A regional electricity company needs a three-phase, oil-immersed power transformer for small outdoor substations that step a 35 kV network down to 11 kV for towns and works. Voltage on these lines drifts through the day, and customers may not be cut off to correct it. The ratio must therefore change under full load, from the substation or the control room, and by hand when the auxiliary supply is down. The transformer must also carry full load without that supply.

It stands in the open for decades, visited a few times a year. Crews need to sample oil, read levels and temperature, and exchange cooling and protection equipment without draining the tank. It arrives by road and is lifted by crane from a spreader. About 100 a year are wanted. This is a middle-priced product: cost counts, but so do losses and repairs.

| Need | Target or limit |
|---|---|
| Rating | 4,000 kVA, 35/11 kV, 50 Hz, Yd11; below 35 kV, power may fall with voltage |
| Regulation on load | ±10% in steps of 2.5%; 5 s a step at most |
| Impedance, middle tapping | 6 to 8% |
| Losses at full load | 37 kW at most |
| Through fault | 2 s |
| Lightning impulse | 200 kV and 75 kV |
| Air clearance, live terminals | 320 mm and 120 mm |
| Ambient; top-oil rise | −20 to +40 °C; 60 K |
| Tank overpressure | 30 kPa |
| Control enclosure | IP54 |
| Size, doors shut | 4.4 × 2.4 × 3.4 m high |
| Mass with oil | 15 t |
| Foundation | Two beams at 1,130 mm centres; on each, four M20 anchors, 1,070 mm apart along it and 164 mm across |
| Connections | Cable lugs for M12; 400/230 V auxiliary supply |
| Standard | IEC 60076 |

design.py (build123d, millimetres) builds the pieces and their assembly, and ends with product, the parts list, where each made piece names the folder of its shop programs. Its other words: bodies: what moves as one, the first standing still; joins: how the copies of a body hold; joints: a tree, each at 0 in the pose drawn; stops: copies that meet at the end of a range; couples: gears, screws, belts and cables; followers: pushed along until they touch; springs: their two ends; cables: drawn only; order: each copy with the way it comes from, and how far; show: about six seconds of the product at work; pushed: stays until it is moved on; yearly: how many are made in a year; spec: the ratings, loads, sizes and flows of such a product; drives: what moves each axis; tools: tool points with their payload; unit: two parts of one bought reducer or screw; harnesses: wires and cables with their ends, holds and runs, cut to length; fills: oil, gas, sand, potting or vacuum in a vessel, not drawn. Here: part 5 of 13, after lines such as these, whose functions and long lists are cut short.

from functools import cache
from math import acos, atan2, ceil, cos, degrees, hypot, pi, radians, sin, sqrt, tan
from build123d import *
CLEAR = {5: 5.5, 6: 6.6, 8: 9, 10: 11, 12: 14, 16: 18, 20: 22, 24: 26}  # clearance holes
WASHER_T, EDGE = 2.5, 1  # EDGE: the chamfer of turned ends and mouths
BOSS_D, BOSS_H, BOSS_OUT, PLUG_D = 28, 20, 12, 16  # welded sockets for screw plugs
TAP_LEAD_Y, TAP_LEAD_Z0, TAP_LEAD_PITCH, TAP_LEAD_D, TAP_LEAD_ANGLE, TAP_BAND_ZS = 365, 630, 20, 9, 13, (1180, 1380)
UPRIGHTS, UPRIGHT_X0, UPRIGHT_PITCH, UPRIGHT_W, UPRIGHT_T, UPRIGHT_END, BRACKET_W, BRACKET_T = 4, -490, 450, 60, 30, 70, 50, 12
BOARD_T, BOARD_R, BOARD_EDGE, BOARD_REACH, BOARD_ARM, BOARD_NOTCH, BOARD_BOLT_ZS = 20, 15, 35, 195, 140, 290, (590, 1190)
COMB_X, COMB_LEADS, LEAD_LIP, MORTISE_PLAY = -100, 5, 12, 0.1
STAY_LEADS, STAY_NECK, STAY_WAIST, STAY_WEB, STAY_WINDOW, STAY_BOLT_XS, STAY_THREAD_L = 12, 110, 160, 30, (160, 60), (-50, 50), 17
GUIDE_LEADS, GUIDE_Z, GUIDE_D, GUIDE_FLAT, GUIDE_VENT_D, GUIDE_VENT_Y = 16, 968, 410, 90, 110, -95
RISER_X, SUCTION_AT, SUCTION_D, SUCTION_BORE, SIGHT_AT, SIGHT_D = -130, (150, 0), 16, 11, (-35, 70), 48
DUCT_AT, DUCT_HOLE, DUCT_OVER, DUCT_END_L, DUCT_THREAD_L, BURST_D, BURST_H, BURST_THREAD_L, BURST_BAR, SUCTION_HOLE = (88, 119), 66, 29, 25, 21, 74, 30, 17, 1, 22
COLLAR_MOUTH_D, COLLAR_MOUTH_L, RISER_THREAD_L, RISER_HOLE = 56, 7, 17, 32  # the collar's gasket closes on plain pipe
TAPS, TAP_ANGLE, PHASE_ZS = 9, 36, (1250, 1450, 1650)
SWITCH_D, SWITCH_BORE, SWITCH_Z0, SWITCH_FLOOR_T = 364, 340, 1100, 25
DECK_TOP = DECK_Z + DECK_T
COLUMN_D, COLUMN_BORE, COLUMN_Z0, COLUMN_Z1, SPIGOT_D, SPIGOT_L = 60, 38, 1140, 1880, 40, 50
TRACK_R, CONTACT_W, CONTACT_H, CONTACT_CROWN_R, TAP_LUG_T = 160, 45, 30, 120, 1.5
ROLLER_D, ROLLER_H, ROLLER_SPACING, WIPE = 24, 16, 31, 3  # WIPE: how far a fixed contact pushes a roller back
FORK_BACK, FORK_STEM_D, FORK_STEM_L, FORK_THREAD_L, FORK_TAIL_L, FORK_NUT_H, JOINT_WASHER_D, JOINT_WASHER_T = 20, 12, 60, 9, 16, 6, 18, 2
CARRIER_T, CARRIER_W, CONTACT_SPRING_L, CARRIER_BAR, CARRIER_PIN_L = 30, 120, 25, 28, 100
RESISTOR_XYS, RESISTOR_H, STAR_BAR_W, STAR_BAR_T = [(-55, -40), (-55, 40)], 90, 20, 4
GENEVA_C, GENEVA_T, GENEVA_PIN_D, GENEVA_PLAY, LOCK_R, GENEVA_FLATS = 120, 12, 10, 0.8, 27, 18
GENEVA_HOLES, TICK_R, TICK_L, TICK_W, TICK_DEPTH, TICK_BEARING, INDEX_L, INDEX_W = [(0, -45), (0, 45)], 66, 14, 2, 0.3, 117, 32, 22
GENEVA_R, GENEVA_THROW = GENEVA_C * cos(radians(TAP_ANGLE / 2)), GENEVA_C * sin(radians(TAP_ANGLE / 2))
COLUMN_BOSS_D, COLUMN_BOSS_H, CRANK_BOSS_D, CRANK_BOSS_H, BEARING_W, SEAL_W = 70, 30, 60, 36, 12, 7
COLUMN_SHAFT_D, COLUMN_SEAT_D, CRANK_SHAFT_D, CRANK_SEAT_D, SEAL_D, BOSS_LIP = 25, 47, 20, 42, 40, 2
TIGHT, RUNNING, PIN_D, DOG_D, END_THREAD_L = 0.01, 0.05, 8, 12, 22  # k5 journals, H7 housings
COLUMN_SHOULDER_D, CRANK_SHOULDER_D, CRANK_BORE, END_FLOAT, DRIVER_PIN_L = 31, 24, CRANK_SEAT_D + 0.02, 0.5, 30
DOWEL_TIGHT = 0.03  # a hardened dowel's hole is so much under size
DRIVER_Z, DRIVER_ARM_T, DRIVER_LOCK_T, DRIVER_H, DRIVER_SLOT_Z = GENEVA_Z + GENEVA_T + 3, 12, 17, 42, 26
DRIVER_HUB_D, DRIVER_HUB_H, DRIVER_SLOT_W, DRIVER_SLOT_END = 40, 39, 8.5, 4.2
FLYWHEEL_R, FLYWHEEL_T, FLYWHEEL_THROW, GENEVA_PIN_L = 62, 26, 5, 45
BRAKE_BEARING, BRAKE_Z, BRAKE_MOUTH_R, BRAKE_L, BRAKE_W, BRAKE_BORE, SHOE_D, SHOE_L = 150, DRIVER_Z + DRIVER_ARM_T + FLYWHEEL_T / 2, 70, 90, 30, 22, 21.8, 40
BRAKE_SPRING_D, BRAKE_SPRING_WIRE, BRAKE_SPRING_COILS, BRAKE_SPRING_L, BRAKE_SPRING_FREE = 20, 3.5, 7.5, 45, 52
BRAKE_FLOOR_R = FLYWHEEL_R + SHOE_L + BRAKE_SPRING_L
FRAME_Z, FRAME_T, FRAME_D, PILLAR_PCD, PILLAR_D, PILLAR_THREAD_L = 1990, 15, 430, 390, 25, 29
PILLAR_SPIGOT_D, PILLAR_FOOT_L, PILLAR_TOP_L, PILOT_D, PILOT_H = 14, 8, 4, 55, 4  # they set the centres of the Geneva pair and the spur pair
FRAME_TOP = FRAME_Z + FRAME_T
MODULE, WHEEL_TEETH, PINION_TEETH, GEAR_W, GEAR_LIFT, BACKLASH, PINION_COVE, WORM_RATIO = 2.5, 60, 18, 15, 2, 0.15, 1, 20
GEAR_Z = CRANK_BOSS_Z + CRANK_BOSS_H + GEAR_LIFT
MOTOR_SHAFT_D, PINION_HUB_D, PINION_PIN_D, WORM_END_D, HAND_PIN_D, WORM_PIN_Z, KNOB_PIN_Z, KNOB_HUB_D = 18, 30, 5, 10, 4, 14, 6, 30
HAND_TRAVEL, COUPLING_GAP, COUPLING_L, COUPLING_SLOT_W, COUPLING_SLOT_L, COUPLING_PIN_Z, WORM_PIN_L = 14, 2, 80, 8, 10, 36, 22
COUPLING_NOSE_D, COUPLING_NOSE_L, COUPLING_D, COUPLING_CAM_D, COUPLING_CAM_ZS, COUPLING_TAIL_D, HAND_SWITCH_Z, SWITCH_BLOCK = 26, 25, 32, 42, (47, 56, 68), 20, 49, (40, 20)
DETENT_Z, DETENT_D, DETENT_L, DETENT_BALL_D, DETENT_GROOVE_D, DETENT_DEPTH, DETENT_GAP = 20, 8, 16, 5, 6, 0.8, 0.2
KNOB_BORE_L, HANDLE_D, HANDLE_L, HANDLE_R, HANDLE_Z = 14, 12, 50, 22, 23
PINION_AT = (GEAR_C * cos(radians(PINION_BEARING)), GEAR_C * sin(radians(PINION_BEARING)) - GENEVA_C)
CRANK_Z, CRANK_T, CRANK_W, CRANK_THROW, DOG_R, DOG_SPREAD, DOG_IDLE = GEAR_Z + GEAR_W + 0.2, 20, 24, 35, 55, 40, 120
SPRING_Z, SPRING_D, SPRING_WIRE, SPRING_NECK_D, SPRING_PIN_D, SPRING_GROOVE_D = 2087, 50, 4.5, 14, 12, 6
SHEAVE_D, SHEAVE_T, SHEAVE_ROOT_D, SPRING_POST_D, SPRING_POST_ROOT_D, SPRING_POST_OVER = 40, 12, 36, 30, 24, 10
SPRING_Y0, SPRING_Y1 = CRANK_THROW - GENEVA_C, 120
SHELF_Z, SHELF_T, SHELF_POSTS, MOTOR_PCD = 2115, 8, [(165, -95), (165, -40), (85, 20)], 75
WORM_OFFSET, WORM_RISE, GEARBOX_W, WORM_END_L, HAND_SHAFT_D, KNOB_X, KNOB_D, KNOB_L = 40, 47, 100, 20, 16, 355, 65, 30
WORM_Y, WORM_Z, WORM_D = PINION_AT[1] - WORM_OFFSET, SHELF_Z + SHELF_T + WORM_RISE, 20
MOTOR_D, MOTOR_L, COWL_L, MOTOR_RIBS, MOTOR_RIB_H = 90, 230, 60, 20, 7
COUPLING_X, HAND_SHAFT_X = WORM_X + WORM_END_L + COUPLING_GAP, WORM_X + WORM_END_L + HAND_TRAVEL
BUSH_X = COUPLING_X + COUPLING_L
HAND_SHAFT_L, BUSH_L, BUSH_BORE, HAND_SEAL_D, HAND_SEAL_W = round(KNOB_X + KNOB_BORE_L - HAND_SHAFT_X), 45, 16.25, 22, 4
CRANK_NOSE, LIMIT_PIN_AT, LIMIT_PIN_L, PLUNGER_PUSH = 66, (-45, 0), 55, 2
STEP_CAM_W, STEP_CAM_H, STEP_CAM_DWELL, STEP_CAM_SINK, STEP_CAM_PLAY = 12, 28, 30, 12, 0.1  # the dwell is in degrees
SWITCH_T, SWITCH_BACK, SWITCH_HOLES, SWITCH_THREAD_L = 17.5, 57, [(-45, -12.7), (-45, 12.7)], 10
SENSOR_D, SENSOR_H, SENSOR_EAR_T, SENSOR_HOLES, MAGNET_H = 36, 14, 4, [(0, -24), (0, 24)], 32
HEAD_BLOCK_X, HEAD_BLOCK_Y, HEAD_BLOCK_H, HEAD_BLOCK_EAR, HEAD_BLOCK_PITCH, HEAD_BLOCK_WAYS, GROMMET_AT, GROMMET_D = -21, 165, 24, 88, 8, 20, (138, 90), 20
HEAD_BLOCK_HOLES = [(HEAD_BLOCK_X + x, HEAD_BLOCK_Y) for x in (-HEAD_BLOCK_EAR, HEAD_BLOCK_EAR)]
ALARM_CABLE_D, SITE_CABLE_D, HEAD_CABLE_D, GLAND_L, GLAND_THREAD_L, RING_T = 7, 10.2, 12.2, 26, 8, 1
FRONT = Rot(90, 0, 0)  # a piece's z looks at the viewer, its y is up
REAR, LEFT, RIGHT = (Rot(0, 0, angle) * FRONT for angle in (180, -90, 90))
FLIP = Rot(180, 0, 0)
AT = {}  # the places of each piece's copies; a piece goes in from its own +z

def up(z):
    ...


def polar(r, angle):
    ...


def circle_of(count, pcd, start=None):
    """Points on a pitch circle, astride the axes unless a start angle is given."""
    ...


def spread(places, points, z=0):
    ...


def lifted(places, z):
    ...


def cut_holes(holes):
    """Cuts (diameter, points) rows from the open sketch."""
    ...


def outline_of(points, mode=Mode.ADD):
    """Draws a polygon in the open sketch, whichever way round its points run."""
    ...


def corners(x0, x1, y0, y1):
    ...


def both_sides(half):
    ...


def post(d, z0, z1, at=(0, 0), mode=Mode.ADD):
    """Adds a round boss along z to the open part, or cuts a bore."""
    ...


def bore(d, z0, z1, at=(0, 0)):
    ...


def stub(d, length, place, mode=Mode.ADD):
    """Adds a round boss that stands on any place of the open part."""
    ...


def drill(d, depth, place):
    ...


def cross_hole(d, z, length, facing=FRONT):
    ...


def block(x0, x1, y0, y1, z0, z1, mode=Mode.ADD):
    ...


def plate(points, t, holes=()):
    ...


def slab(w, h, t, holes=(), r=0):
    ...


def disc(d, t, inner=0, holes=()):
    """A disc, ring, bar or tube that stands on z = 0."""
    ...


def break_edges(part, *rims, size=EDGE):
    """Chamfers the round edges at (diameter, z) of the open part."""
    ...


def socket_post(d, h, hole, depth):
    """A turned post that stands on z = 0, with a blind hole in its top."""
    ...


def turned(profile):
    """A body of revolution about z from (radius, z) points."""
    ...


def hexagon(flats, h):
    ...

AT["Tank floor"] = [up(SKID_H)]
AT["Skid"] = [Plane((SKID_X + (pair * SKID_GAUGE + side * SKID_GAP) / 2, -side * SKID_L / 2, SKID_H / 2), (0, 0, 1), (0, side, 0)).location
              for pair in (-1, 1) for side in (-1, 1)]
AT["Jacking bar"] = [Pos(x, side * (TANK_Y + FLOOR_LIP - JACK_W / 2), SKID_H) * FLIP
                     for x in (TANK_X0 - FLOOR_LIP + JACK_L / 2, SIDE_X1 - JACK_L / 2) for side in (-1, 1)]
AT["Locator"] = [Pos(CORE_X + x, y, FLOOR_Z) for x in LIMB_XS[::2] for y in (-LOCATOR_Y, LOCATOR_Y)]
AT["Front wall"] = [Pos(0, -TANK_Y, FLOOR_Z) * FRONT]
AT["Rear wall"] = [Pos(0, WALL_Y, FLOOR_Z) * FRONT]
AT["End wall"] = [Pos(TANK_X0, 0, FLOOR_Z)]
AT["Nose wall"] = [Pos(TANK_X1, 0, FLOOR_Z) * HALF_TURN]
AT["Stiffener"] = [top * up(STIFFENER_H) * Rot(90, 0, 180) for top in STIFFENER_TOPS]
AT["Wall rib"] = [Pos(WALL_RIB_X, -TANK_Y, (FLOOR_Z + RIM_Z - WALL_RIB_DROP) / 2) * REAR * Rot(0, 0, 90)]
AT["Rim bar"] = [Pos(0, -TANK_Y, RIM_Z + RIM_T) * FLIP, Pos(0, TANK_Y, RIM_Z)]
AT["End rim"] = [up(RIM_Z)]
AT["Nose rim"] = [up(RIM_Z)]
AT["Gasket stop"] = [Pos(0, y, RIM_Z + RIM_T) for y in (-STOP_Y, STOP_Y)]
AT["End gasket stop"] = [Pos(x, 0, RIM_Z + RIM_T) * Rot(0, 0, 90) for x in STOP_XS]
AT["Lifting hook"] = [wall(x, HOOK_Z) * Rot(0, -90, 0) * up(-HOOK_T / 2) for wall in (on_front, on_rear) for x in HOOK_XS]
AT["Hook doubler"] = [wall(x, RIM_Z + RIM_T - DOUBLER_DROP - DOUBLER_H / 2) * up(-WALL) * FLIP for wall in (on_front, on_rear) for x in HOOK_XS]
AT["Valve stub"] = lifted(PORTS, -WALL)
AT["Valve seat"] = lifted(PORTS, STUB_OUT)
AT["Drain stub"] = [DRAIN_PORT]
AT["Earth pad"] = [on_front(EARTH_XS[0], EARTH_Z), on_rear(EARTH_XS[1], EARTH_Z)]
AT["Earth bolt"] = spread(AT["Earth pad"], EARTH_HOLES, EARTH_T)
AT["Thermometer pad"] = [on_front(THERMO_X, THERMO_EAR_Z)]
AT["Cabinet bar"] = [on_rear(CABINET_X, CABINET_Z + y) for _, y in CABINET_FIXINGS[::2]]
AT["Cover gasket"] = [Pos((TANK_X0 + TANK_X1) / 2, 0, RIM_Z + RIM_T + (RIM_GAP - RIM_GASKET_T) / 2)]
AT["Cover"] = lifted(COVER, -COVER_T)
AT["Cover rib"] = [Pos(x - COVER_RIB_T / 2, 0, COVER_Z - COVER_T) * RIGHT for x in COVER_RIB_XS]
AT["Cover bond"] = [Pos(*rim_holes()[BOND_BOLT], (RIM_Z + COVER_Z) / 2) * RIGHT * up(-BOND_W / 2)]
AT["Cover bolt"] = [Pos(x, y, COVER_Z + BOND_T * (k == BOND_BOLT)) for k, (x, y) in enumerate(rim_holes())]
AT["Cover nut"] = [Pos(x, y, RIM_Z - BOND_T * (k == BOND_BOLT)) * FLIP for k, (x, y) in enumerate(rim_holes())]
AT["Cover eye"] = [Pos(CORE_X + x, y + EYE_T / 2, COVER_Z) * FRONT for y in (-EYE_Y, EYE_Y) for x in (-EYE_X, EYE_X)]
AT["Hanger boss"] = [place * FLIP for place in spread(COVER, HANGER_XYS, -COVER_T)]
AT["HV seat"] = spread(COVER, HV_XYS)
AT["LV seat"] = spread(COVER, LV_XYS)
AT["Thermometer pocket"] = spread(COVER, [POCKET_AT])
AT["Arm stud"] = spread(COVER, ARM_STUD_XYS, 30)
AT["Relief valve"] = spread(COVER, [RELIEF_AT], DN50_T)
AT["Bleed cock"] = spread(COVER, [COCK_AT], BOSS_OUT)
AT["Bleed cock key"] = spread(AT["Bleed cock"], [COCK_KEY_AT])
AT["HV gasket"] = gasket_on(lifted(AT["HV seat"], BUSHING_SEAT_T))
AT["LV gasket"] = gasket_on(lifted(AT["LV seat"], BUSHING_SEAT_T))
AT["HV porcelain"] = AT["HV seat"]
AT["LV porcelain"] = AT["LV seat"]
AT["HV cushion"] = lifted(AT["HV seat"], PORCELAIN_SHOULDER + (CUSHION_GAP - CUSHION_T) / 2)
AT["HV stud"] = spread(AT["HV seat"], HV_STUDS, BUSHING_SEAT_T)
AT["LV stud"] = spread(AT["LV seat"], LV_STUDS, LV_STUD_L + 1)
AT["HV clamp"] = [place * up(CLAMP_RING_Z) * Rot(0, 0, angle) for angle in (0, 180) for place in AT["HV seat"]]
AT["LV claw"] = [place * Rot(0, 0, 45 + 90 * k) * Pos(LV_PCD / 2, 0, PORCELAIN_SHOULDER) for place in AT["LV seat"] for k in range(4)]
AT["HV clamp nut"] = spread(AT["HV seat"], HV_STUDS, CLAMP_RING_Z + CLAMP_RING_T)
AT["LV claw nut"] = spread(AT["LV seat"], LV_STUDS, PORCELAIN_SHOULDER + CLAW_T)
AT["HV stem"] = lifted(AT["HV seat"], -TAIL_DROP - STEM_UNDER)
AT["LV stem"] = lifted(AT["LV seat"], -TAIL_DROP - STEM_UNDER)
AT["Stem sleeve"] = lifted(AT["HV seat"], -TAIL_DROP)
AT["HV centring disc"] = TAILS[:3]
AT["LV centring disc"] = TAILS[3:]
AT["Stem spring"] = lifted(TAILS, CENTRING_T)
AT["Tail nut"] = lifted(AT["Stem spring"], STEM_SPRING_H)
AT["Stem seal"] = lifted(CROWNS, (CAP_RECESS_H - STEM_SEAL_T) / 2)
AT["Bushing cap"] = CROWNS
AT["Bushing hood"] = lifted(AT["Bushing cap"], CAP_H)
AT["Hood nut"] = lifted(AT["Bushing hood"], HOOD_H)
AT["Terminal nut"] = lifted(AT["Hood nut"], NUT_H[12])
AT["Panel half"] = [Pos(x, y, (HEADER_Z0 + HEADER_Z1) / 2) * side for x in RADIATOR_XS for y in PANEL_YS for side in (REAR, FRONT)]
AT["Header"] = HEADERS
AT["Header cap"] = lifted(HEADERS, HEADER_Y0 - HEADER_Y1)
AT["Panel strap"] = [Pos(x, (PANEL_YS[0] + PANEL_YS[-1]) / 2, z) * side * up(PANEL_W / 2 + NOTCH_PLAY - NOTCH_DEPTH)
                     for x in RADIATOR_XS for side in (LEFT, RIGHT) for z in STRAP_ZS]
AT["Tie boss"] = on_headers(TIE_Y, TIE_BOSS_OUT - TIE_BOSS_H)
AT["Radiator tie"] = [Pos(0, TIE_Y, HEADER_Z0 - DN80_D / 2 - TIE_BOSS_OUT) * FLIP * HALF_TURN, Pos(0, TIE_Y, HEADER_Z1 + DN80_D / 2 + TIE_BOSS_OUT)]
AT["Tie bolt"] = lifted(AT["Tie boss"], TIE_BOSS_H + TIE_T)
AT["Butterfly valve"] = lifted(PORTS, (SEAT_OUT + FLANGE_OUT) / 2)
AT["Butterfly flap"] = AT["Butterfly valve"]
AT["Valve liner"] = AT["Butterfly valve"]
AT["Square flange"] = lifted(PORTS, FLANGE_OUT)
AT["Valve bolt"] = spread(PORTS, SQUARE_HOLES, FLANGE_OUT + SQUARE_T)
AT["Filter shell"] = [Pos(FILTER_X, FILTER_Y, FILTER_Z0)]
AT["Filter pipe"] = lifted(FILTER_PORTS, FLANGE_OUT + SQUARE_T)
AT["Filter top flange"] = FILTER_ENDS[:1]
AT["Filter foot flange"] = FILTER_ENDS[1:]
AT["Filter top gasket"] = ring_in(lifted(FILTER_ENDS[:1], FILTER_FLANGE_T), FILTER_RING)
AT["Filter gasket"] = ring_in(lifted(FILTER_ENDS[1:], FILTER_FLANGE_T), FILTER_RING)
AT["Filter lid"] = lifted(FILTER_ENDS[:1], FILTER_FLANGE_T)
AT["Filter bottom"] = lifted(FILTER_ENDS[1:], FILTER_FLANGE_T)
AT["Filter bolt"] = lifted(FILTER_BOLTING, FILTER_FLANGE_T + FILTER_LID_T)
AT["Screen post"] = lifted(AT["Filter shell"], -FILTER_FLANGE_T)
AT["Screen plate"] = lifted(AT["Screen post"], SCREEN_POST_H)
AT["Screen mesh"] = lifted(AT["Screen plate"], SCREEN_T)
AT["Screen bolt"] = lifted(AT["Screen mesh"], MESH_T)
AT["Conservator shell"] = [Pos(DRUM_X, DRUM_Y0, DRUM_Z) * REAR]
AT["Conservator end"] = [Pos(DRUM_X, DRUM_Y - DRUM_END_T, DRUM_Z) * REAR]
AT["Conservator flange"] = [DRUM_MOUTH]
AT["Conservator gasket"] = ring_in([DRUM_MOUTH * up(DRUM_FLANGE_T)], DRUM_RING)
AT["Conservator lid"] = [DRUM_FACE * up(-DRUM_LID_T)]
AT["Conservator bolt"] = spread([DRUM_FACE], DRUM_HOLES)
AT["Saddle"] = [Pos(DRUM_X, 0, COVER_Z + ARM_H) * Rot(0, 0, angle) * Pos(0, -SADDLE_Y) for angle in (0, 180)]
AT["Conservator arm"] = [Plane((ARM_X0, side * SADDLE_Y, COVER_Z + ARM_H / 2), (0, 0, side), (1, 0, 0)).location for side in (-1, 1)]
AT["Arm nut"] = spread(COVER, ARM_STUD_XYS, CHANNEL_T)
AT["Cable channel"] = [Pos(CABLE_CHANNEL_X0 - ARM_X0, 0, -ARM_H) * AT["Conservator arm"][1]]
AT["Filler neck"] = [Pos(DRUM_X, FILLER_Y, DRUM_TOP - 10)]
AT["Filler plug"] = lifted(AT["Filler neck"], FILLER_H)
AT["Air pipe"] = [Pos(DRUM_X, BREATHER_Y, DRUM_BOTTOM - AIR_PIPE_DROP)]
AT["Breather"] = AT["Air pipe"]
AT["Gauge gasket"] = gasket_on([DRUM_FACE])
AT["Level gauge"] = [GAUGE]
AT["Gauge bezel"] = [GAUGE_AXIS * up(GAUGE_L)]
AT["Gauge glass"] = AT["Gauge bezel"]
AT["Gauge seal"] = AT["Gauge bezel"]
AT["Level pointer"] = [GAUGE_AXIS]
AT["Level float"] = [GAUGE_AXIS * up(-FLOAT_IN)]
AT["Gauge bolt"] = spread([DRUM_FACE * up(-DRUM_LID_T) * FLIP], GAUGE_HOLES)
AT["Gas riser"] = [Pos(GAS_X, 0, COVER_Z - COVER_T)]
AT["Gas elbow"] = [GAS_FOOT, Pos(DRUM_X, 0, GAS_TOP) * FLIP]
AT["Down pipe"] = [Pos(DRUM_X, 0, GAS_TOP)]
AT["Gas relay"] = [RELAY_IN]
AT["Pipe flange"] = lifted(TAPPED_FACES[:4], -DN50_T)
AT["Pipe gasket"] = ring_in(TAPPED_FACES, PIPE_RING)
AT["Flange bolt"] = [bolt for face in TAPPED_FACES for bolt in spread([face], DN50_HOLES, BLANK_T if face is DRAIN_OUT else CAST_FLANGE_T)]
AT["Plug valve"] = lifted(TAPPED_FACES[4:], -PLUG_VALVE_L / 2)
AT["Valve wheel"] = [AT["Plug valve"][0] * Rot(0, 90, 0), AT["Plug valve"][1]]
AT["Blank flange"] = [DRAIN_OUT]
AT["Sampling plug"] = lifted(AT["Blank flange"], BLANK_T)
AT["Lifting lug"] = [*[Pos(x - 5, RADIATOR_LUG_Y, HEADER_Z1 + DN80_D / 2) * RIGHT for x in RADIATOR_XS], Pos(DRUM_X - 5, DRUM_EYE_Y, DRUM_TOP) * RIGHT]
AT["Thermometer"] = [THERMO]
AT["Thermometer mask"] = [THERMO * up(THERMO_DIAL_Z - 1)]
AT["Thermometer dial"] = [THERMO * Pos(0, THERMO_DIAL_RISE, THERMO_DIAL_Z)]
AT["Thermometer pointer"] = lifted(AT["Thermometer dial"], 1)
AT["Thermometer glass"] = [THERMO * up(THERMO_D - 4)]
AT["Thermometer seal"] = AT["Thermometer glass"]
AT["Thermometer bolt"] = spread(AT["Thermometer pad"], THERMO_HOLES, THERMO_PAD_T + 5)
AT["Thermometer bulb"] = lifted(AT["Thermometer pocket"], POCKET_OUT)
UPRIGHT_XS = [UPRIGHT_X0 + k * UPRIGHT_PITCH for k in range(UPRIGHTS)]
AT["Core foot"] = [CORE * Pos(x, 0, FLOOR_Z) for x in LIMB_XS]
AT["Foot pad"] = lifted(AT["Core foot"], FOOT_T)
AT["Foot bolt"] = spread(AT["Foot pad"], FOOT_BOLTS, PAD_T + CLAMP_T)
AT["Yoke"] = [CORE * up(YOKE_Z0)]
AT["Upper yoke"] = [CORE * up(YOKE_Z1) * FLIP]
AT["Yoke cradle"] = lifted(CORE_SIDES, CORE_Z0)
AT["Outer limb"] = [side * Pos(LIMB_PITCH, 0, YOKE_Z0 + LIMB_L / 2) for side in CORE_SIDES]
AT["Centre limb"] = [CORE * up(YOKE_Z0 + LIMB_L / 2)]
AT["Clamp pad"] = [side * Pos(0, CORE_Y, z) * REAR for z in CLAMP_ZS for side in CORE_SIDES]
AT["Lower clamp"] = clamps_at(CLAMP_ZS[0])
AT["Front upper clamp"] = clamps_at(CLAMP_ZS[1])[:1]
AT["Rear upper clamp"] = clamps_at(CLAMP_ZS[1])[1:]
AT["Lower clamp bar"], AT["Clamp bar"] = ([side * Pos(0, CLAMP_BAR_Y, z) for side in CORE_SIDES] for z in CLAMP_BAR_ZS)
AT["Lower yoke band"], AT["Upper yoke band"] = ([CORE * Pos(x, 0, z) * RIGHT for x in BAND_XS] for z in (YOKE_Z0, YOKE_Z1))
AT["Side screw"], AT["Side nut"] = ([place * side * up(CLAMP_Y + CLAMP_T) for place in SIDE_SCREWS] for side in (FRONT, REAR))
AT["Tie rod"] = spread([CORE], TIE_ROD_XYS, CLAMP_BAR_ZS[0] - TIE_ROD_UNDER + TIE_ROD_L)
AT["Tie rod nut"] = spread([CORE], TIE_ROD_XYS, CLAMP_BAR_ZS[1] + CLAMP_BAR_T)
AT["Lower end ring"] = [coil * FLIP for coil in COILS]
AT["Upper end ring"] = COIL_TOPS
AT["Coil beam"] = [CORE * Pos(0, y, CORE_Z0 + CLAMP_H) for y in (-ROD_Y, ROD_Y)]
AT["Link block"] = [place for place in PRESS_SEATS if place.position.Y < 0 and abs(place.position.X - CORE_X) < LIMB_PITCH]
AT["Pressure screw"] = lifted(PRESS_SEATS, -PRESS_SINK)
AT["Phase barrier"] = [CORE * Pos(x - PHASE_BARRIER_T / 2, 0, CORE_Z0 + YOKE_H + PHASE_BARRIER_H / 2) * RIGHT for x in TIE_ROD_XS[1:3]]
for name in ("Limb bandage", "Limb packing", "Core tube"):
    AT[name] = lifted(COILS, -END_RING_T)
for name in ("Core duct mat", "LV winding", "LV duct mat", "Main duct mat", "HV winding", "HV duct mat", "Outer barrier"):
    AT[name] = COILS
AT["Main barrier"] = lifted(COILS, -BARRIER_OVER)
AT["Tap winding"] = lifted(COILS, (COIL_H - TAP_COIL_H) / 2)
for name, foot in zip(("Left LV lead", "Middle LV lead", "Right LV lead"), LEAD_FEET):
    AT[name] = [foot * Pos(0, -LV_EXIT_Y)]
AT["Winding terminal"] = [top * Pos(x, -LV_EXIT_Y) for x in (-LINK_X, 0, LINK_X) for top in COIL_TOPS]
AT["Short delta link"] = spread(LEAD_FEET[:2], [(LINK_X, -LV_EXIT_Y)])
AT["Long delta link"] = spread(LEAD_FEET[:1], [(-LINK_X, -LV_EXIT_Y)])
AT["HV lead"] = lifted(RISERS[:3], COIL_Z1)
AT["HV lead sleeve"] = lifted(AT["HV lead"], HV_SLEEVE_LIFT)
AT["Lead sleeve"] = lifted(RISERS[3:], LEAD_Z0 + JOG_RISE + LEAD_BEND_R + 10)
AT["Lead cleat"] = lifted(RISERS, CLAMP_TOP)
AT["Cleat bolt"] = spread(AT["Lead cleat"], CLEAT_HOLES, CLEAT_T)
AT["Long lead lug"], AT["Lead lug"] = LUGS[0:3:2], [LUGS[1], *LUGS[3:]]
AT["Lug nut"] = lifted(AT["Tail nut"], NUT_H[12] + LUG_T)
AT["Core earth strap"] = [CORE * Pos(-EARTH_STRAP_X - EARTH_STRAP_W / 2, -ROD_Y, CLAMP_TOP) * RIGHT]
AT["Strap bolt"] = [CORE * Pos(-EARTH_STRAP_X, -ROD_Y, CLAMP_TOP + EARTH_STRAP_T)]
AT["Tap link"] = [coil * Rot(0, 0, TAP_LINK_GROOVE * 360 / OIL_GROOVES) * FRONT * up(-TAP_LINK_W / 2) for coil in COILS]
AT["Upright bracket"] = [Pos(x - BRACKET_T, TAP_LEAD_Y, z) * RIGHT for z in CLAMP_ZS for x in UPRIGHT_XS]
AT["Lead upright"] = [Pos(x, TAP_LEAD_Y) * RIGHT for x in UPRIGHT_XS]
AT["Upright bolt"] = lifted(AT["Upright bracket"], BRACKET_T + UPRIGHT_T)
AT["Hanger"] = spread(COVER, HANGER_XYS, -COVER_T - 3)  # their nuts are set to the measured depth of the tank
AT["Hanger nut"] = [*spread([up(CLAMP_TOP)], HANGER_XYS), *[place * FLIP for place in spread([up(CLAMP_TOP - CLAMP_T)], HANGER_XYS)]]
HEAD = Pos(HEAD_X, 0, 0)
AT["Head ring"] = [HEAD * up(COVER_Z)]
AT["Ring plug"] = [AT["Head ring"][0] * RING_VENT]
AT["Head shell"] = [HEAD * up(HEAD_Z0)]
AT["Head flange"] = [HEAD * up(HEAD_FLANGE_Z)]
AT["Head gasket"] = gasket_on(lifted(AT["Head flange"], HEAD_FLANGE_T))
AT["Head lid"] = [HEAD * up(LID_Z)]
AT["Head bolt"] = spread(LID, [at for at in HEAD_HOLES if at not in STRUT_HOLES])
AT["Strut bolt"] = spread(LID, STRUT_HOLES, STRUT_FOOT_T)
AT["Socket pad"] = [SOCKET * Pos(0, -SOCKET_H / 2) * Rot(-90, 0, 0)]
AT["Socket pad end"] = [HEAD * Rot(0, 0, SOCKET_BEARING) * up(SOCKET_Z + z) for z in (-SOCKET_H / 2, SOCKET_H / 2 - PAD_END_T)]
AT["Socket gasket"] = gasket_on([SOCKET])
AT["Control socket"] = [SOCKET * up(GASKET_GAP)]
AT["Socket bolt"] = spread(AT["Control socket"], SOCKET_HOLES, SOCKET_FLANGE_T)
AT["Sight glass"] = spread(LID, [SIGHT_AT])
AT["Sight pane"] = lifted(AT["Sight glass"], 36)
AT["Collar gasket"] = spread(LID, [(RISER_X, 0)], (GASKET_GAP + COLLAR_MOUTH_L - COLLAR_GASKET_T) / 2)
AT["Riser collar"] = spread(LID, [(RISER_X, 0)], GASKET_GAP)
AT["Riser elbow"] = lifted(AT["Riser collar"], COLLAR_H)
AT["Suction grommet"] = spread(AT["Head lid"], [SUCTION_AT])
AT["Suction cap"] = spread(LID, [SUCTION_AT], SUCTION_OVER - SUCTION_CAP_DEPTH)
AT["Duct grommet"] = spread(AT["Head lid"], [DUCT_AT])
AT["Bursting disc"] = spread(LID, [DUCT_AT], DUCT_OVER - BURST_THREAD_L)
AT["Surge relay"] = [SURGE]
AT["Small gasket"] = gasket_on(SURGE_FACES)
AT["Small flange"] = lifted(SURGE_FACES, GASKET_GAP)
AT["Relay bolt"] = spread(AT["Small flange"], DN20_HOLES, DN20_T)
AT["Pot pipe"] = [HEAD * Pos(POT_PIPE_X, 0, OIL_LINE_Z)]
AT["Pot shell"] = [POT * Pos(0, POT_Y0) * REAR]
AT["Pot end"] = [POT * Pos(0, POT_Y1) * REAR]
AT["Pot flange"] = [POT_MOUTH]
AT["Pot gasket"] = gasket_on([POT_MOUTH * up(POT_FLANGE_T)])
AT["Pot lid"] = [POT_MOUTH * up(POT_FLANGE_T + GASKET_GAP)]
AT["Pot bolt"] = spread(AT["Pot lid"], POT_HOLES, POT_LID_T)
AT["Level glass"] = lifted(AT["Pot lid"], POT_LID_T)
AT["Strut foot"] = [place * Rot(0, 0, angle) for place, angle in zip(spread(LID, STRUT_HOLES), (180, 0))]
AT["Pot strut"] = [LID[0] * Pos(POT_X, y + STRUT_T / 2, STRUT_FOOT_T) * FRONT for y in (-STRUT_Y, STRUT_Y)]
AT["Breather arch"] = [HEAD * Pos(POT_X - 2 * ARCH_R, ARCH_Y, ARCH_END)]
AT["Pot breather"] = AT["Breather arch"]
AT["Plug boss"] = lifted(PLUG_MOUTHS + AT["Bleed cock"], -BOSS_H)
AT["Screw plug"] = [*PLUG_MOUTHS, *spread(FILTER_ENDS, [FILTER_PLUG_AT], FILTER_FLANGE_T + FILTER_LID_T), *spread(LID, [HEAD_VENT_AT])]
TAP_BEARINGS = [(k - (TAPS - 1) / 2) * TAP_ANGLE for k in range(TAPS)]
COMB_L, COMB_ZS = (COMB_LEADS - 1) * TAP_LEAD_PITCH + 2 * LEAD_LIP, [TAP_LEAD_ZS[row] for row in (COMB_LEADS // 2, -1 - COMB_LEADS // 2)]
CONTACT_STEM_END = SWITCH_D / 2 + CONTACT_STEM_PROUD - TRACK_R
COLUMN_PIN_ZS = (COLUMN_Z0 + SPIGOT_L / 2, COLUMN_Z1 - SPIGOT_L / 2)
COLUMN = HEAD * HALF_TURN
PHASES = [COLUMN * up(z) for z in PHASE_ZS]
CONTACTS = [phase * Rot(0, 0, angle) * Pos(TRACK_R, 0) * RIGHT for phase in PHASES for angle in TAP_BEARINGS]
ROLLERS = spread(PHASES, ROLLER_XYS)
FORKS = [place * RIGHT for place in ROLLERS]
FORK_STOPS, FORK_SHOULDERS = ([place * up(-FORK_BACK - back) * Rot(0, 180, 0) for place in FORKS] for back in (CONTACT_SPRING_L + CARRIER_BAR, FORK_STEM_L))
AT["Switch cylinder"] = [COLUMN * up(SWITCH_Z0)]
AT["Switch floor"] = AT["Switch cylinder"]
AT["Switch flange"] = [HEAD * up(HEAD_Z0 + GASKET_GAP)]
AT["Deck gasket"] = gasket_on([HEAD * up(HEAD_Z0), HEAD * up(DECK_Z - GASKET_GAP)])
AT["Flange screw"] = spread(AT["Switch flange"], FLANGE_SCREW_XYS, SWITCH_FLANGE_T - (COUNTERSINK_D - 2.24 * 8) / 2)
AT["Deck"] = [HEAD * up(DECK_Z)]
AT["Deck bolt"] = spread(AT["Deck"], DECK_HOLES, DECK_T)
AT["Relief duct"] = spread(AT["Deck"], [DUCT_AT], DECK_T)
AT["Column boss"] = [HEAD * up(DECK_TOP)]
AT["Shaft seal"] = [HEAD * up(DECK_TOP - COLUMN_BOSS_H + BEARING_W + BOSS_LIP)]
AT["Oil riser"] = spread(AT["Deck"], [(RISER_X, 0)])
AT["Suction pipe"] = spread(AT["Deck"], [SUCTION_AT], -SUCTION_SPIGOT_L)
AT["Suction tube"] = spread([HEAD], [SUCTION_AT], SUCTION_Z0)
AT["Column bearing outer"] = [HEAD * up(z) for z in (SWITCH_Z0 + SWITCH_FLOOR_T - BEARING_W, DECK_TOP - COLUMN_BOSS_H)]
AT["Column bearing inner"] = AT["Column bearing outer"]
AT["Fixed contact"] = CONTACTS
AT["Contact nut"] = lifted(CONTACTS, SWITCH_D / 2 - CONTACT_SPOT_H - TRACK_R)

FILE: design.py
AT["Contact bolt"] = lifted(CONTACTS, CONTACT_STEM_END + TAP_LUG_T)
AT["Lead board"] = [HEAD * Pos(0, TAP_LEAD_Y - UPRIGHT_W / 2) * FRONT]
AT["Board nut"] = [Pos(UPRIGHT_XS[-1] + UPRIGHT_T / 2, TAP_LEAD_Y + UPRIGHT_W / 2, z) * REAR for z in BOARD_BOLT_ZS]
AT["Board bolt"] = [place * FLIP * up(UPRIGHT_W + BOARD_T) for place in AT["Board nut"]]
AT["Lead comb"] = [HEAD * Pos(COMB_X - BOARD_T / 2, TAP_LEAD_Y, z) * RIGHT for z in COMB_ZS]
AT["Lead stay"] = [HEAD * Pos(0, BOARD_T / 2) * FRONT]
AT["Lead guide"] = [HEAD * up(GUIDE_Z)]
AT["Stay bolt"] = [HEAD * Pos(x, 0, SWITCH_Z0 - STAY_WEB) * FLIP for x in STAY_BOLT_XS]
AT["Column"] = [COLUMN * up(COLUMN_Z0)]
AT["Column head"] = [COLUMN * up(COLUMN_Z1)]
AT["Column foot"] = [COLUMN * up(COLUMN_Z0) * FLIP]
AT["Column pin"] = [COLUMN * up(z) * FRONT * up(-COLUMN_D / 2) for z in COLUMN_PIN_ZS]
AT["Contact carrier"] = PHASES
AT["Carrier pin"] = [phase * FRONT * up(-CARRIER_PIN_L / 2) for phase in PHASES]
AT["Contact fork"] = FORKS
AT["Contact roller"] = lifted(ROLLERS, -ROLLER_H / 2)
AT["Roller pin"] = lifted(ROLLERS, -CARRIER_T / 2)
AT["Contact spring"] = lifted(FORKS, -FORK_BACK - CONTACT_SPRING_L)
AT["Fork nut"] = FORK_STOPS
AT["Pigtail nut"] = lifted([shoulder for k, shoulder in enumerate(FORK_SHOULDERS) if k % 3 != 1], RING_T)
AT["Star bar"] = [FORK_SHOULDERS[4]]
AT["Star nut"] = lifted(FORK_SHOULDERS[1::3], STAR_BAR_T)
AT["Transition resistor"] = spread(PHASES, RESISTOR_XYS, CARRIER_T / 2)

# ---------------------------------------------------------------- spring drive

PILLAR_XYS, MOTOR_HOLES = circle_of(4, PILLAR_PCD), circle_of(4, MOTOR_PCD)
SPRING_SEAT, SPRING_POST_L = SPRING_Z - SHEAVE_T / 2, SPRING_Z + SPRING_POST_OVER - FRAME_Z
LIMIT_SWITCHES = [Rot(0, 0, angle) * Pos(LIMIT_PIN_AT[0] - DOG_D / 2 + PLUNGER_PUSH, 0, FRAME_Z) * FLIP for angle in (TAP_BEARINGS[0], TAP_BEARINGS[-1])]
STEP_SWITCH = Pos(0, DOG_R + STEP_CAM_W / 2 - PLUNGER_PUSH - GENEVA_C, FRAME_TOP) * Rot(0, 0, -90)
FRAME_SWITCH_HOLES = [tuple(place.position)[:2] for place in spread([*LIMIT_SWITCHES, STEP_SWITCH], SWITCH_HOLES)]
FRAME_THREADS = FRAME_SWITCH_HOLES + HEAD_BLOCK_HOLES + SENSOR_HOLES
DOG_XYS = [polar(DOG_R, side * DOG_SPREAD - 90) for side in (-1, 1)]
FLYWHEEL_HUB = polar(FLYWHEEL_THROW, BRAKE_BEARING - 90)
FLYWHEEL_PIN = (FLYWHEEL_HUB[0] + GENEVA_THROW, FLYWHEEL_HUB[1])


@cache
def make_geneva_wheel():
    """Ten stations; the two slots beyond the end taps are left uncut, and stop the drive."""
    mouth = GENEVA_R - GENEVA_C
    with BuildPart() as part:
        with BuildSketch():
            Circle(GENEVA_R)
            cut_holes([(2 * (LOCK_R + GENEVA_PLAY), [polar(GENEVA_C, angle - 90) for angle in TAP_BEARINGS]), (CLEAR[6], GENEVA_HOLES), (DOG_D - DOWEL_TIGHT, [LIMIT_PIN_AT])])
            with PolarLocations(GENEVA_C, TAPS - 1, TAP_BEARINGS[0] + TAP_ANGLE / 2 - 90, (TAPS - 1) * TAP_ANGLE):
                SlotCenterToCenter(2 * GENEVA_THROW + 2, GENEVA_PIN_D + GENEVA_PLAY, mode=Mode.SUBTRACT)
                outline_of(both_sides([(mouth - 5, GENEVA_PIN_D / 2), (mouth + 1, GENEVA_PIN_D / 2 + 2)]), Mode.SUBTRACT)  # lead-ins
        extrude(amount=GENEVA_T)
        with BuildSketch():
            Rectangle(GENEVA_FLATS, GENEVA_FLATS)
        extrude(amount=GENEVA_T, mode=Mode.SUBTRACT)
        with BuildSketch(Plane.XY.offset(GENEVA_T)), PolarLocations(TICK_R, TAPS, TICK_BEARING + TAP_BEARINGS[0], TAPS * TAP_ANGLE):
            SlotOverall(TICK_L, TICK_W)  # position ticks, read through the sight glass
        extrude(amount=-TICK_DEPTH, mode=Mode.SUBTRACT)
    return part.part


@cache
def make_geneva_driver():
    with BuildPart() as part:
        with BuildSketch() as arm:
            Circle(LOCK_R)
            with Locations((GENEVA_THROW / 2, 0)):
                SlotCenterToCenter(GENEVA_THROW, 22)
            fillet([v for v in arm.vertices() if 0 < v.X < LOCK_R], 10)
        extrude(amount=DRIVER_ARM_T)
        with BuildSketch():  # locking segment
            Circle(LOCK_R)
            cut_holes([(2 * GENEVA_R + 3, [(GENEVA_C, 0)])])
        extrude(amount=-DRIVER_LOCK_T)
        post(DRIVER_HUB_D, 0, DRIVER_HUB_H)
        low, high = (DRIVER_SLOT_Z + side * DRIVER_SLOT_W / 2 for side in (-1, 1))
        block(-LOCK_R, LOCK_R, -LOCK_R, DRIVER_SLOT_END, low, high, Mode.SUBTRACT)  # half a turn of lost motion
        bore(CRANK_SHOULDER_D, -DRIVER_LOCK_T, DRIVER_HUB_H)
        bore(GENEVA_PIN_D - DOWEL_TIGHT, 0, DRIVER_ARM_T, (GENEVA_THROW, 0))
    return part.part


@cache
def make_flywheel():
    """It paces a tap change, and takes the column's energy back; its rim is eccentric, so that the shoe brakes it hardest past the stroke's end."""
    with BuildPart() as part:
        add(disc(2 * FLYWHEEL_R, FLYWHEEL_T, 0, [(DRIVER_HUB_D + 2 * RUNNING, [FLYWHEEL_HUB]), (GENEVA_PIN_D - DOWEL_TIGHT, [FLYWHEEL_PIN])]))
        break_edges(part, (2 * FLYWHEEL_R, 0), (2 * FLYWHEEL_R, FLYWHEEL_T), size=2 * EDGE)
    return part.part


@cache
def make_brake_block():
    with BuildPart() as part:
        block(-BRAKE_W / 2, BRAKE_W / 2, -BRAKE_W / 2, FRAME_Z - BRAKE_Z, -BRAKE_L, 0)
        bore(BRAKE_BORE, BRAKE_MOUTH_R - BRAKE_FLOOR_R, 0)
    return part.part


@cache
def make_brake_shoe():
    with BuildPart() as part:
        post(SHOE_D, 0, SHOE_L)
        break_edges(part, (SHOE_D, SHOE_L))
    return part.part


@cache
def make_brake_spring():
    return disc(BRAKE_SPRING_D, BRAKE_SPRING_L, BRAKE_SPRING_D - 2 * BRAKE_SPRING_WIRE)  # 90 N in mid stroke, 545 N half a turn on


def pillar(h):
    """Each end has a spigot for a reamed hole; the foot is welded in."""
    d = PILLAR_SPIGOT_D - RUNNING
    with BuildPart() as part:
        add(socket_post(d, h + PILLAR_TOP_L, 10, PILLAR_THREAD_L))
        add(disc(PILLAR_D, h, d))
        post(d, -PILLAR_FOOT_L, 0)
        break_edges(part, (d, -PILLAR_FOOT_L), size=EDGE / 2)
    return part.part


@cache
def make_frame_pillar():
    return pillar(FRAME_Z - DECK_TOP)


@cache
def make_shelf_pillar():
    return pillar(SHELF_Z - FRAME_TOP)

@cache
def make_drive_frame():
    holes = [(PILLAR_SPIGOT_D, PILLAR_XYS + SHELF_POSTS), (CRANK_BOSS_D, [(0, -GENEVA_C)]), (SPRING_POST_D, [(0, SPRING_Y1)]), (RISER_HOLE, [(RISER_X, 0)]), (20, [SUCTION_AT]),
             (DUCT_HOLE, [DUCT_AT]), (50, [SIGHT_AT]), (GROMMET_D, [GROMMET_AT]), (4, FRAME_THREADS)]
    with BuildPart() as part:
        with BuildSketch():
            Circle(FRAME_D / 2)
            cut_holes(holes)
            with PolarLocations(TICK_R + TICK_L / 2, 1, TICK_BEARING):
                outline_of(both_sides([(0, TICK_W), (INDEX_L, INDEX_W / 2)]))  # the index for the position ticks
        extrude(amount=FRAME_T)
    return part.part


@cache
def make_crank_boss():
    with BuildPart() as part:
        post(CRANK_BOSS_D, -BOSS_LIP, CRANK_BOSS_H)
        bore(CRANK_SEAT_D - 6, -BOSS_LIP, 0)
        bore(CRANK_BORE, 0, CRANK_BOSS_H)
        break_edges(part, (CRANK_BORE, CRANK_BOSS_H), (CRANK_BOSS_D, CRANK_BOSS_H))
    return part.part


@cache
def make_bearing_spacer():
    return disc(CRANK_SHOULDER_D + 1, CRANK_BOSS_H - 2 * BEARING_W, CRANK_SHAFT_D + 0.5)  # between the inner rings


def round_groove(root, d, z):
    """Cuts a groove with a round floor into the open part, which is turned about z."""
    with Locations(up(z)):
        Torus((root + d) / 2, d / 2, mode=Mode.SUBTRACT)


@cache
def make_spring_post():
    with BuildPart() as part:
        post(SPRING_POST_D, 0, SPRING_POST_L)
        break_edges(part, (SPRING_POST_D, SPRING_POST_L))
        round_groove(SPRING_POST_ROOT_D, SPRING_GROOVE_D, SPRING_Z - FRAME_Z)
    return part.part


CRANK_SHAFT_HOLES = [(PIN_D - DOWEL_TIGHT, DRIVER_SLOT_Z), (PIN_D, CRANK_Z + CRANK_T / 2 - DRIVER_Z)]
CRANK_SHAFT_STEPS = [(CRANK_SHOULDER_D - RUNNING, DRIVER_H), (CRANK_SHAFT_D + TIGHT, DRIVER_H + CRANK_BOSS_H), (CRANK_SHAFT_D - TIGHT, CRANK_Z + CRANK_T - DRIVER_Z)]  # for driver, bearings, wheel and crank


@cache
def make_crank_shaft():
    with BuildPart() as part:
        for d, top in CRANK_SHAFT_STEPS:
            post(d, 0, top)
        break_edges(part, (CRANK_SHAFT_STEPS[0][0], 0), CRANK_SHAFT_STEPS[-1])
        for hole, z in CRANK_SHAFT_HOLES:
            cross_hole(hole, z, CRANK_SHOULDER_D, RIGHT)
    return part.part


def spur_gear(teeth):
    """Involute teeth of 20 degrees, with a tooth on +x."""
    pitch_r = MODULE * teeth / 2
    base_r, root_r, tip_r = pitch_r * cos(radians(20)), pitch_r - 1.25 * MODULE, pitch_r + MODULE

    def half_angle(r):
        pressure = acos(min(base_r / r, 1))
        return (pi / 2 / teeth - BACKLASH / 2 / pitch_r + tan(radians(20)) - radians(20) - tan(pressure) + pressure) * 180 / pi

    start = max(base_r, root_r)
    radii = [start + (tip_r - start) * k / 4 for k in range(5)]
    lower, upper = ([polar(r, side * half_angle(r)) for r in radii] for side in (-1, 1))
    with BuildSketch() as tooth:
        with BuildLine():
            Spline(*lower)
            ThreePointArc(lower[-1], (tip_r, 0), upper[-1])
            Spline(*upper[::-1])
            Polyline(upper[0], polar(root_r - 1, half_angle(start)), polar(root_r - 1, -half_angle(start)), lower[0])
        make_face()
    with BuildPart() as part:
        with BuildSketch() as wheel:
            Circle(root_r)
            with PolarLocations(0, teeth):
                add(tooth.sketch)
            fillet([v for v in wheel.vertices() if hypot(v.X, v.Y) < root_r + 0.1], 0.4 * MODULE)
        extrude(amount=GEAR_W, dir=(0, 0, 1))
    return part.part


def step_cam_outline(play=0):
    """A round-ended arc about the drive wheel's axis, opposite the dogs."""
    with BuildSketch() as plan:
        with BuildLine(mode=Mode.PRIVATE):
            middle = CenterArc((0, 0), DOG_R, 90 - STEP_CAM_DWELL / 2, STEP_CAM_DWELL)
        SlotArc(middle, STEP_CAM_W + play)
    return plan.sketch


@cache
def make_step_cam():
    """It holds the step switch open for 41 degrees, so that the unbraked motor coasts to rest on it and starts no second change."""
    with BuildPart() as part:
        extrude(step_cam_outline(), amount=STEP_CAM_H, dir=(0, 0, 1))
    return part.part


@cache
def make_drive_wheel():
    """One turn is one tap: a dog takes the crank over dead centre at 300 degrees, and the step cam cuts the motor off at 340."""
    with BuildPart() as part:
        add(spur_gear(WHEEL_TEETH))
        post(26, -GEAR_LIFT, 0)
        bore(CRANK_SHAFT_D + RUNNING, -GEAR_LIFT, GEAR_W)
        for at in DOG_XYS:
            bore(DOG_D - DOWEL_TIGHT, 0, GEAR_W, at)
        extrude(step_cam_outline(STEP_CAM_PLAY), amount=STEP_CAM_SINK, dir=(0, 0, 1), mode=Mode.SUBTRACT)
    return part.part


@cache
def make_pinion():
    with BuildPart() as part:
        add(spur_gear(PINION_TEETH))
        post(PINION_HUB_D, 0, 2 * GEAR_W)
        fillet([edge for edge in part.edges().filter_by_position(Axis.Z, GEAR_W - 1, GEAR_W + 1) if edge.is_closed], PINION_COVE)
        bore(MOTOR_SHAFT_D, 0, 2 * GEAR_W)
        cross_hole(PINION_PIN_D, 1.5 * GEAR_W, PINION_HUB_D)
    return part.part


@cache
def make_crank():
    with BuildPart() as part:
        with BuildSketch() as plan:
            Circle(20)
            with Locations((0, CRANK_NOSE / 2)):
                SlotOverall(CRANK_NOSE, CRANK_W, rotation=90)  # the dogs push its nose
            fillet([v for v in plan.vertices() if 0 < v.Y < CRANK_THROW], 10)
        extrude(amount=CRANK_T)
        post(22, 0, SPRING_SEAT - CRANK_Z, (0, CRANK_THROW))
        bore(CRANK_SHAFT_D, 0, CRANK_T)
        bore(SPRING_PIN_D, 0, SPRING_SEAT - CRANK_Z, (0, CRANK_THROW))
        cross_hole(PIN_D, CRANK_T / 2, 40, RIGHT)
    return part.part


@cache
def make_spring_pin():
    r, neck, shank = (SPRING_NECK_D - RUNNING) / 2, SHEAVE_T + 0.3, SPRING_PIN_D / 2 + 0.02
    return turned([(0, -28), (shank - 0.5, -28), (shank, -27), (shank, 0), (r, 0), (r, neck), (11, neck), (11, neck + 4), (0, neck + 4)])


@cache
def make_spring_sheave():
    """It lies still in the spring's loop, and the crank's pin turns in its bore at 1.7 MPa."""
    with BuildPart() as part:
        add(disc(SHEAVE_D, SHEAVE_T, SPRING_NECK_D))
        round_groove(SHEAVE_ROOT_D, SPRING_GROOVE_D, SHEAVE_T / 2)
    return part.part


@cache
def make_drive_spring():
    """Drawn from sheave to post. 22 coils, 2 N/mm: 145 N at rest, 285 N at dead centre; it throws a tap in 35 ms."""
    r = (SPRING_D - SPRING_WIRE) / 2
    near, far = r - (SPRING_WIRE + SHEAVE_ROOT_D) / 2, SPRING_Y1 - SPRING_Y0 - r + (SPRING_WIRE + SPRING_POST_ROOT_D) / 2
    with BuildPart() as part:
        add(up(near + r - SPRING_WIRE) * disc(SPRING_D, far - near - 2 * (r - SPRING_WIRE), SPRING_D - 2 * SPRING_WIRE))
        for loop, leg in ((near, near + r), (far, far - r)):
            add(up(leg) * FRONT * slab(3, 3, r))  # the wire from the loop to the first coil
            with Locations(up(loop) * FRONT):
                Torus(r, SPRING_WIRE / 2)
    return part.part


@cache
def make_motor_shelf():
    x, y = PINION_AT
    holes = [(PILLAR_SPIGOT_D, SHELF_POSTS), (PILOT_D, [PINION_AT]), (CLEAR[6], [(x + u, y + v) for u, v in MOTOR_HOLES])]
    return plate([(30, -115), (182, -115), (182, -55), (230, -55), (230, -22), (125, -22), (105, 38), (65, 38), (30, -20)], SHELF_T, holes)


WORM = Pos(0, -WORM_OFFSET, WORM_RISE)


@cache
def make_gear_motor():
    with BuildPart() as part:
        add(Pos(0, -18) * slab(GEARBOX_W, 130, 2 * WORM_RISE, r=12))
        with BuildSketch(Plane(WORM * LEFT)):  # ribbed motor
            Circle(MOTOR_D / 2 - MOTOR_RIB_H)
            with PolarLocations(MOTOR_D / 2 - MOTOR_RIB_H - 1, MOTOR_RIBS):
                Rectangle(2 * MOTOR_RIB_H, 2.5)
        extrude(amount=MOTOR_L - COWL_L)
        stub(MOTOR_D, GEARBOX_W / 2 + 12, WORM * LEFT)  # flange
        stub(MOTOR_D, COWL_L, WORM * LEFT * up(MOTOR_L - COWL_L))  # fan cowl
        fillet(part.edges().sort_by(Axis.X)[0], 10)
        block(-150, -90, -20, 25, 25, 70)  # terminal box
        post(PILOT_D - RUNNING, -PILOT_H, 0)
        bore(MOTOR_SHAFT_D + 0.1, -PILOT_H, WORM_RISE + 20)
        drill(10.1, 90, WORM * RIGHT * up(GEARBOX_W / 2 - 90))
        block(-34, 34, -56, 34, WORM_RISE - 14, WORM_RISE + 14, Mode.SUBTRACT)
        for at in MOTOR_HOLES:
            bore(6, 0, 14, at)
    return part.part


@cache
def make_gear_motor_shaft():
    with BuildPart() as part:
        post(MOTOR_SHAFT_D, 0, WORM_Z + 20 - GEAR_Z)
        post(2 * WORM_OFFSET - WORM_D - 1, WORM_Z - 8 - GEAR_Z, WORM_Z + 8 - GEAR_Z)  # worm wheel
        cross_hole(PINION_PIN_D, 1.5 * GEAR_W, MOTOR_SHAFT_D)
    return part.part


@cache
def make_worm_shaft():
    with BuildPart() as part:
        post(WORM_END_D, -95, WORM_END_L)
        post(WORM_D, -75, -35)  # worm
        cross_hole(HAND_PIN_D, WORM_PIN_Z, WORM_END_D)
    return part.part


@cache
def make_hand_coupling():
    """A detent holds it clear of the worm, or in mesh. Pushed in, its cone opens the control circuit after 3 mm, and its slot takes the worm's pin after 6, with 2 mm of play all round."""
    nose, neck, cam, tail, hole = (d / 2 for d in (COUPLING_NOSE_D, COUPLING_D, COUPLING_CAM_D, COUPLING_TAIL_D, HAND_SHAFT_D))
    foot, crest, back = COUPLING_CAM_ZS
    with BuildPart() as part:
        add(turned([(hole, 0), (nose, 0), (nose, COUPLING_NOSE_L), (neck, COUPLING_NOSE_L), (neck, foot), (cam, crest), (cam, back),
                    (tail, back), (tail, COUPLING_L), (hole, COUPLING_L)]))  # the tail stops on the bush
        break_edges(part, (COUPLING_NOSE_D, 0), (COUPLING_TAIL_D, COUPLING_L), size=EDGE / 2)
        block(-COUPLING_SLOT_W / 2, COUPLING_SLOT_W / 2, -nose, nose, 0, COUPLING_SLOT_L, Mode.SUBTRACT)
        cross_hole(HAND_PIN_D, COUPLING_PIN_Z, COUPLING_D)
    return part.part


@cache
def make_switch_block():
    with BuildPart() as part:
        add(slab(*SWITCH_BLOCK, WORM_RISE - SWITCH_T / 2))
        for _, x in SWITCH_HOLES:
            drill(4, SWITCH_THREAD_L, Pos(x, 0, WORM_RISE - SWITCH_T / 2) * FLIP)
    return part.part


DETENT_ZS = [round(BUSH_X - HAND_SHAFT_X) + DETENT_Z + z for z in (0, HAND_TRAVEL)]
HAND_PIN_ZS = (COUPLING_PIN_Z + COUPLING_GAP - HAND_TRAVEL, HAND_SHAFT_L - KNOB_BORE_L + KNOB_PIN_Z)


@cache
def make_hand_shaft():
    """The detent's ball drops into one groove when it is out, and into the other when it is in: the motor stays cut off until the knob is pulled back."""
    with BuildPart() as part:
        post(HAND_SHAFT_D, 0, HAND_SHAFT_L)
        break_edges(part, (HAND_SHAFT_D, 0), (HAND_SHAFT_D, HAND_SHAFT_L), size=EDGE / 2)
        for z in DETENT_ZS:
            round_groove(HAND_SHAFT_D - 2 * DETENT_DEPTH, DETENT_GROOVE_D, z)
        for z in HAND_PIN_ZS:
            cross_hole(HAND_PIN_D, z, HAND_SHAFT_D)
    return part.part


@cache
def make_detent_body():
    with BuildPart() as part:
        post(DETENT_D, 0, DETENT_L)
        bore(DETENT_BALL_D + 0.1, 0, DETENT_BALL_D)
        add(up(DETENT_L) * FLIP * hexagon(4, 3), mode=Mode.SUBTRACT)
    return part.part


@cache
def make_detent_ball():
    with BuildPart() as part:
        Sphere(DETENT_BALL_D / 2)
    return part.part


HANDLE_PIVOT = Pos(HANDLE_R, 0, HANDLE_Z)


@cache
def make_hand_knob():
    r, half = KNOB_D / 2, HANDLE_D / 2
    with BuildPart() as part:
        add(turned([(0, 0), (KNOB_HUB_D / 2, 0), (KNOB_HUB_D / 2, 12), (r - 3, 12), (r, 15), (r, KNOB_L - 3), (r - 3, KNOB_L), (0, KNOB_L)]))
        bore(HAND_SHAFT_D, 0, KNOB_BORE_L + 0.5)
        cross_hole(HAND_PIN_D, KNOB_PIN_Z, KNOB_HUB_D)
        block(-r, HANDLE_R + half, -half - 0.1, half + 0.1, HANDLE_Z - half, KNOB_L, Mode.SUBTRACT)  # the handle folds into its face
        drill(HAND_PIN_D + 0.1, 2 * HANDLE_D, HANDLE_PIVOT * FRONT * up(-HANDLE_D))
    return part.part


@cache
def make_knob_handle():
    """Folded out, it makes the knob a crank: 8 N winds the spring."""
    with BuildPart() as part:
        stub(HANDLE_D, HANDLE_D, FRONT * up(-HANDLE_D / 2))
        block(-HANDLE_D, 0, *[side * HANDLE_D / 2 for side in (-1, 1)] * 2)
        stub(HANDLE_D - 1, HANDLE_L, LEFT)  # revolving grip
        stub(HAND_PIN_D, 2 * HANDLE_D - 1, FRONT * up(0.5 - HANDLE_D))
    return part.part


@cache
def make_hand_shaft_bush():
    with BuildPart() as part:
        add(disc(BOSS_D, BUSH_L, BUSH_BORE))
        bore(HAND_SEAL_D, BUSH_L - HAND_SEAL_W - EDGE, BUSH_L)
        break_edges(part, (HAND_SEAL_D, BUSH_L), size=EDGE / 2)
        drill(DETENT_D, BOSS_D, up(DETENT_Z) * FRONT)
    return part.part


@cache
def make_hand_shaft_seal():
    return disc(HAND_SEAL_D, HAND_SEAL_W, HAND_SHAFT_D)


@cache
def make_micro_switch():
    """It lies on z = 0, with the tip of its free plunger at the origin."""
    with BuildPart() as part:
        add(plate(corners(-SWITCH_BACK, -33, -24.5, 24.5), SWITCH_T, [(4.2, SWITCH_HOLES)]))
        stub(12, 16, Pos(-33, 0, SWITCH_T / 2) * RIGHT)
        drill(7.1, 21, Pos(-38, 0, SWITCH_T / 2) * RIGHT)
    return part.part
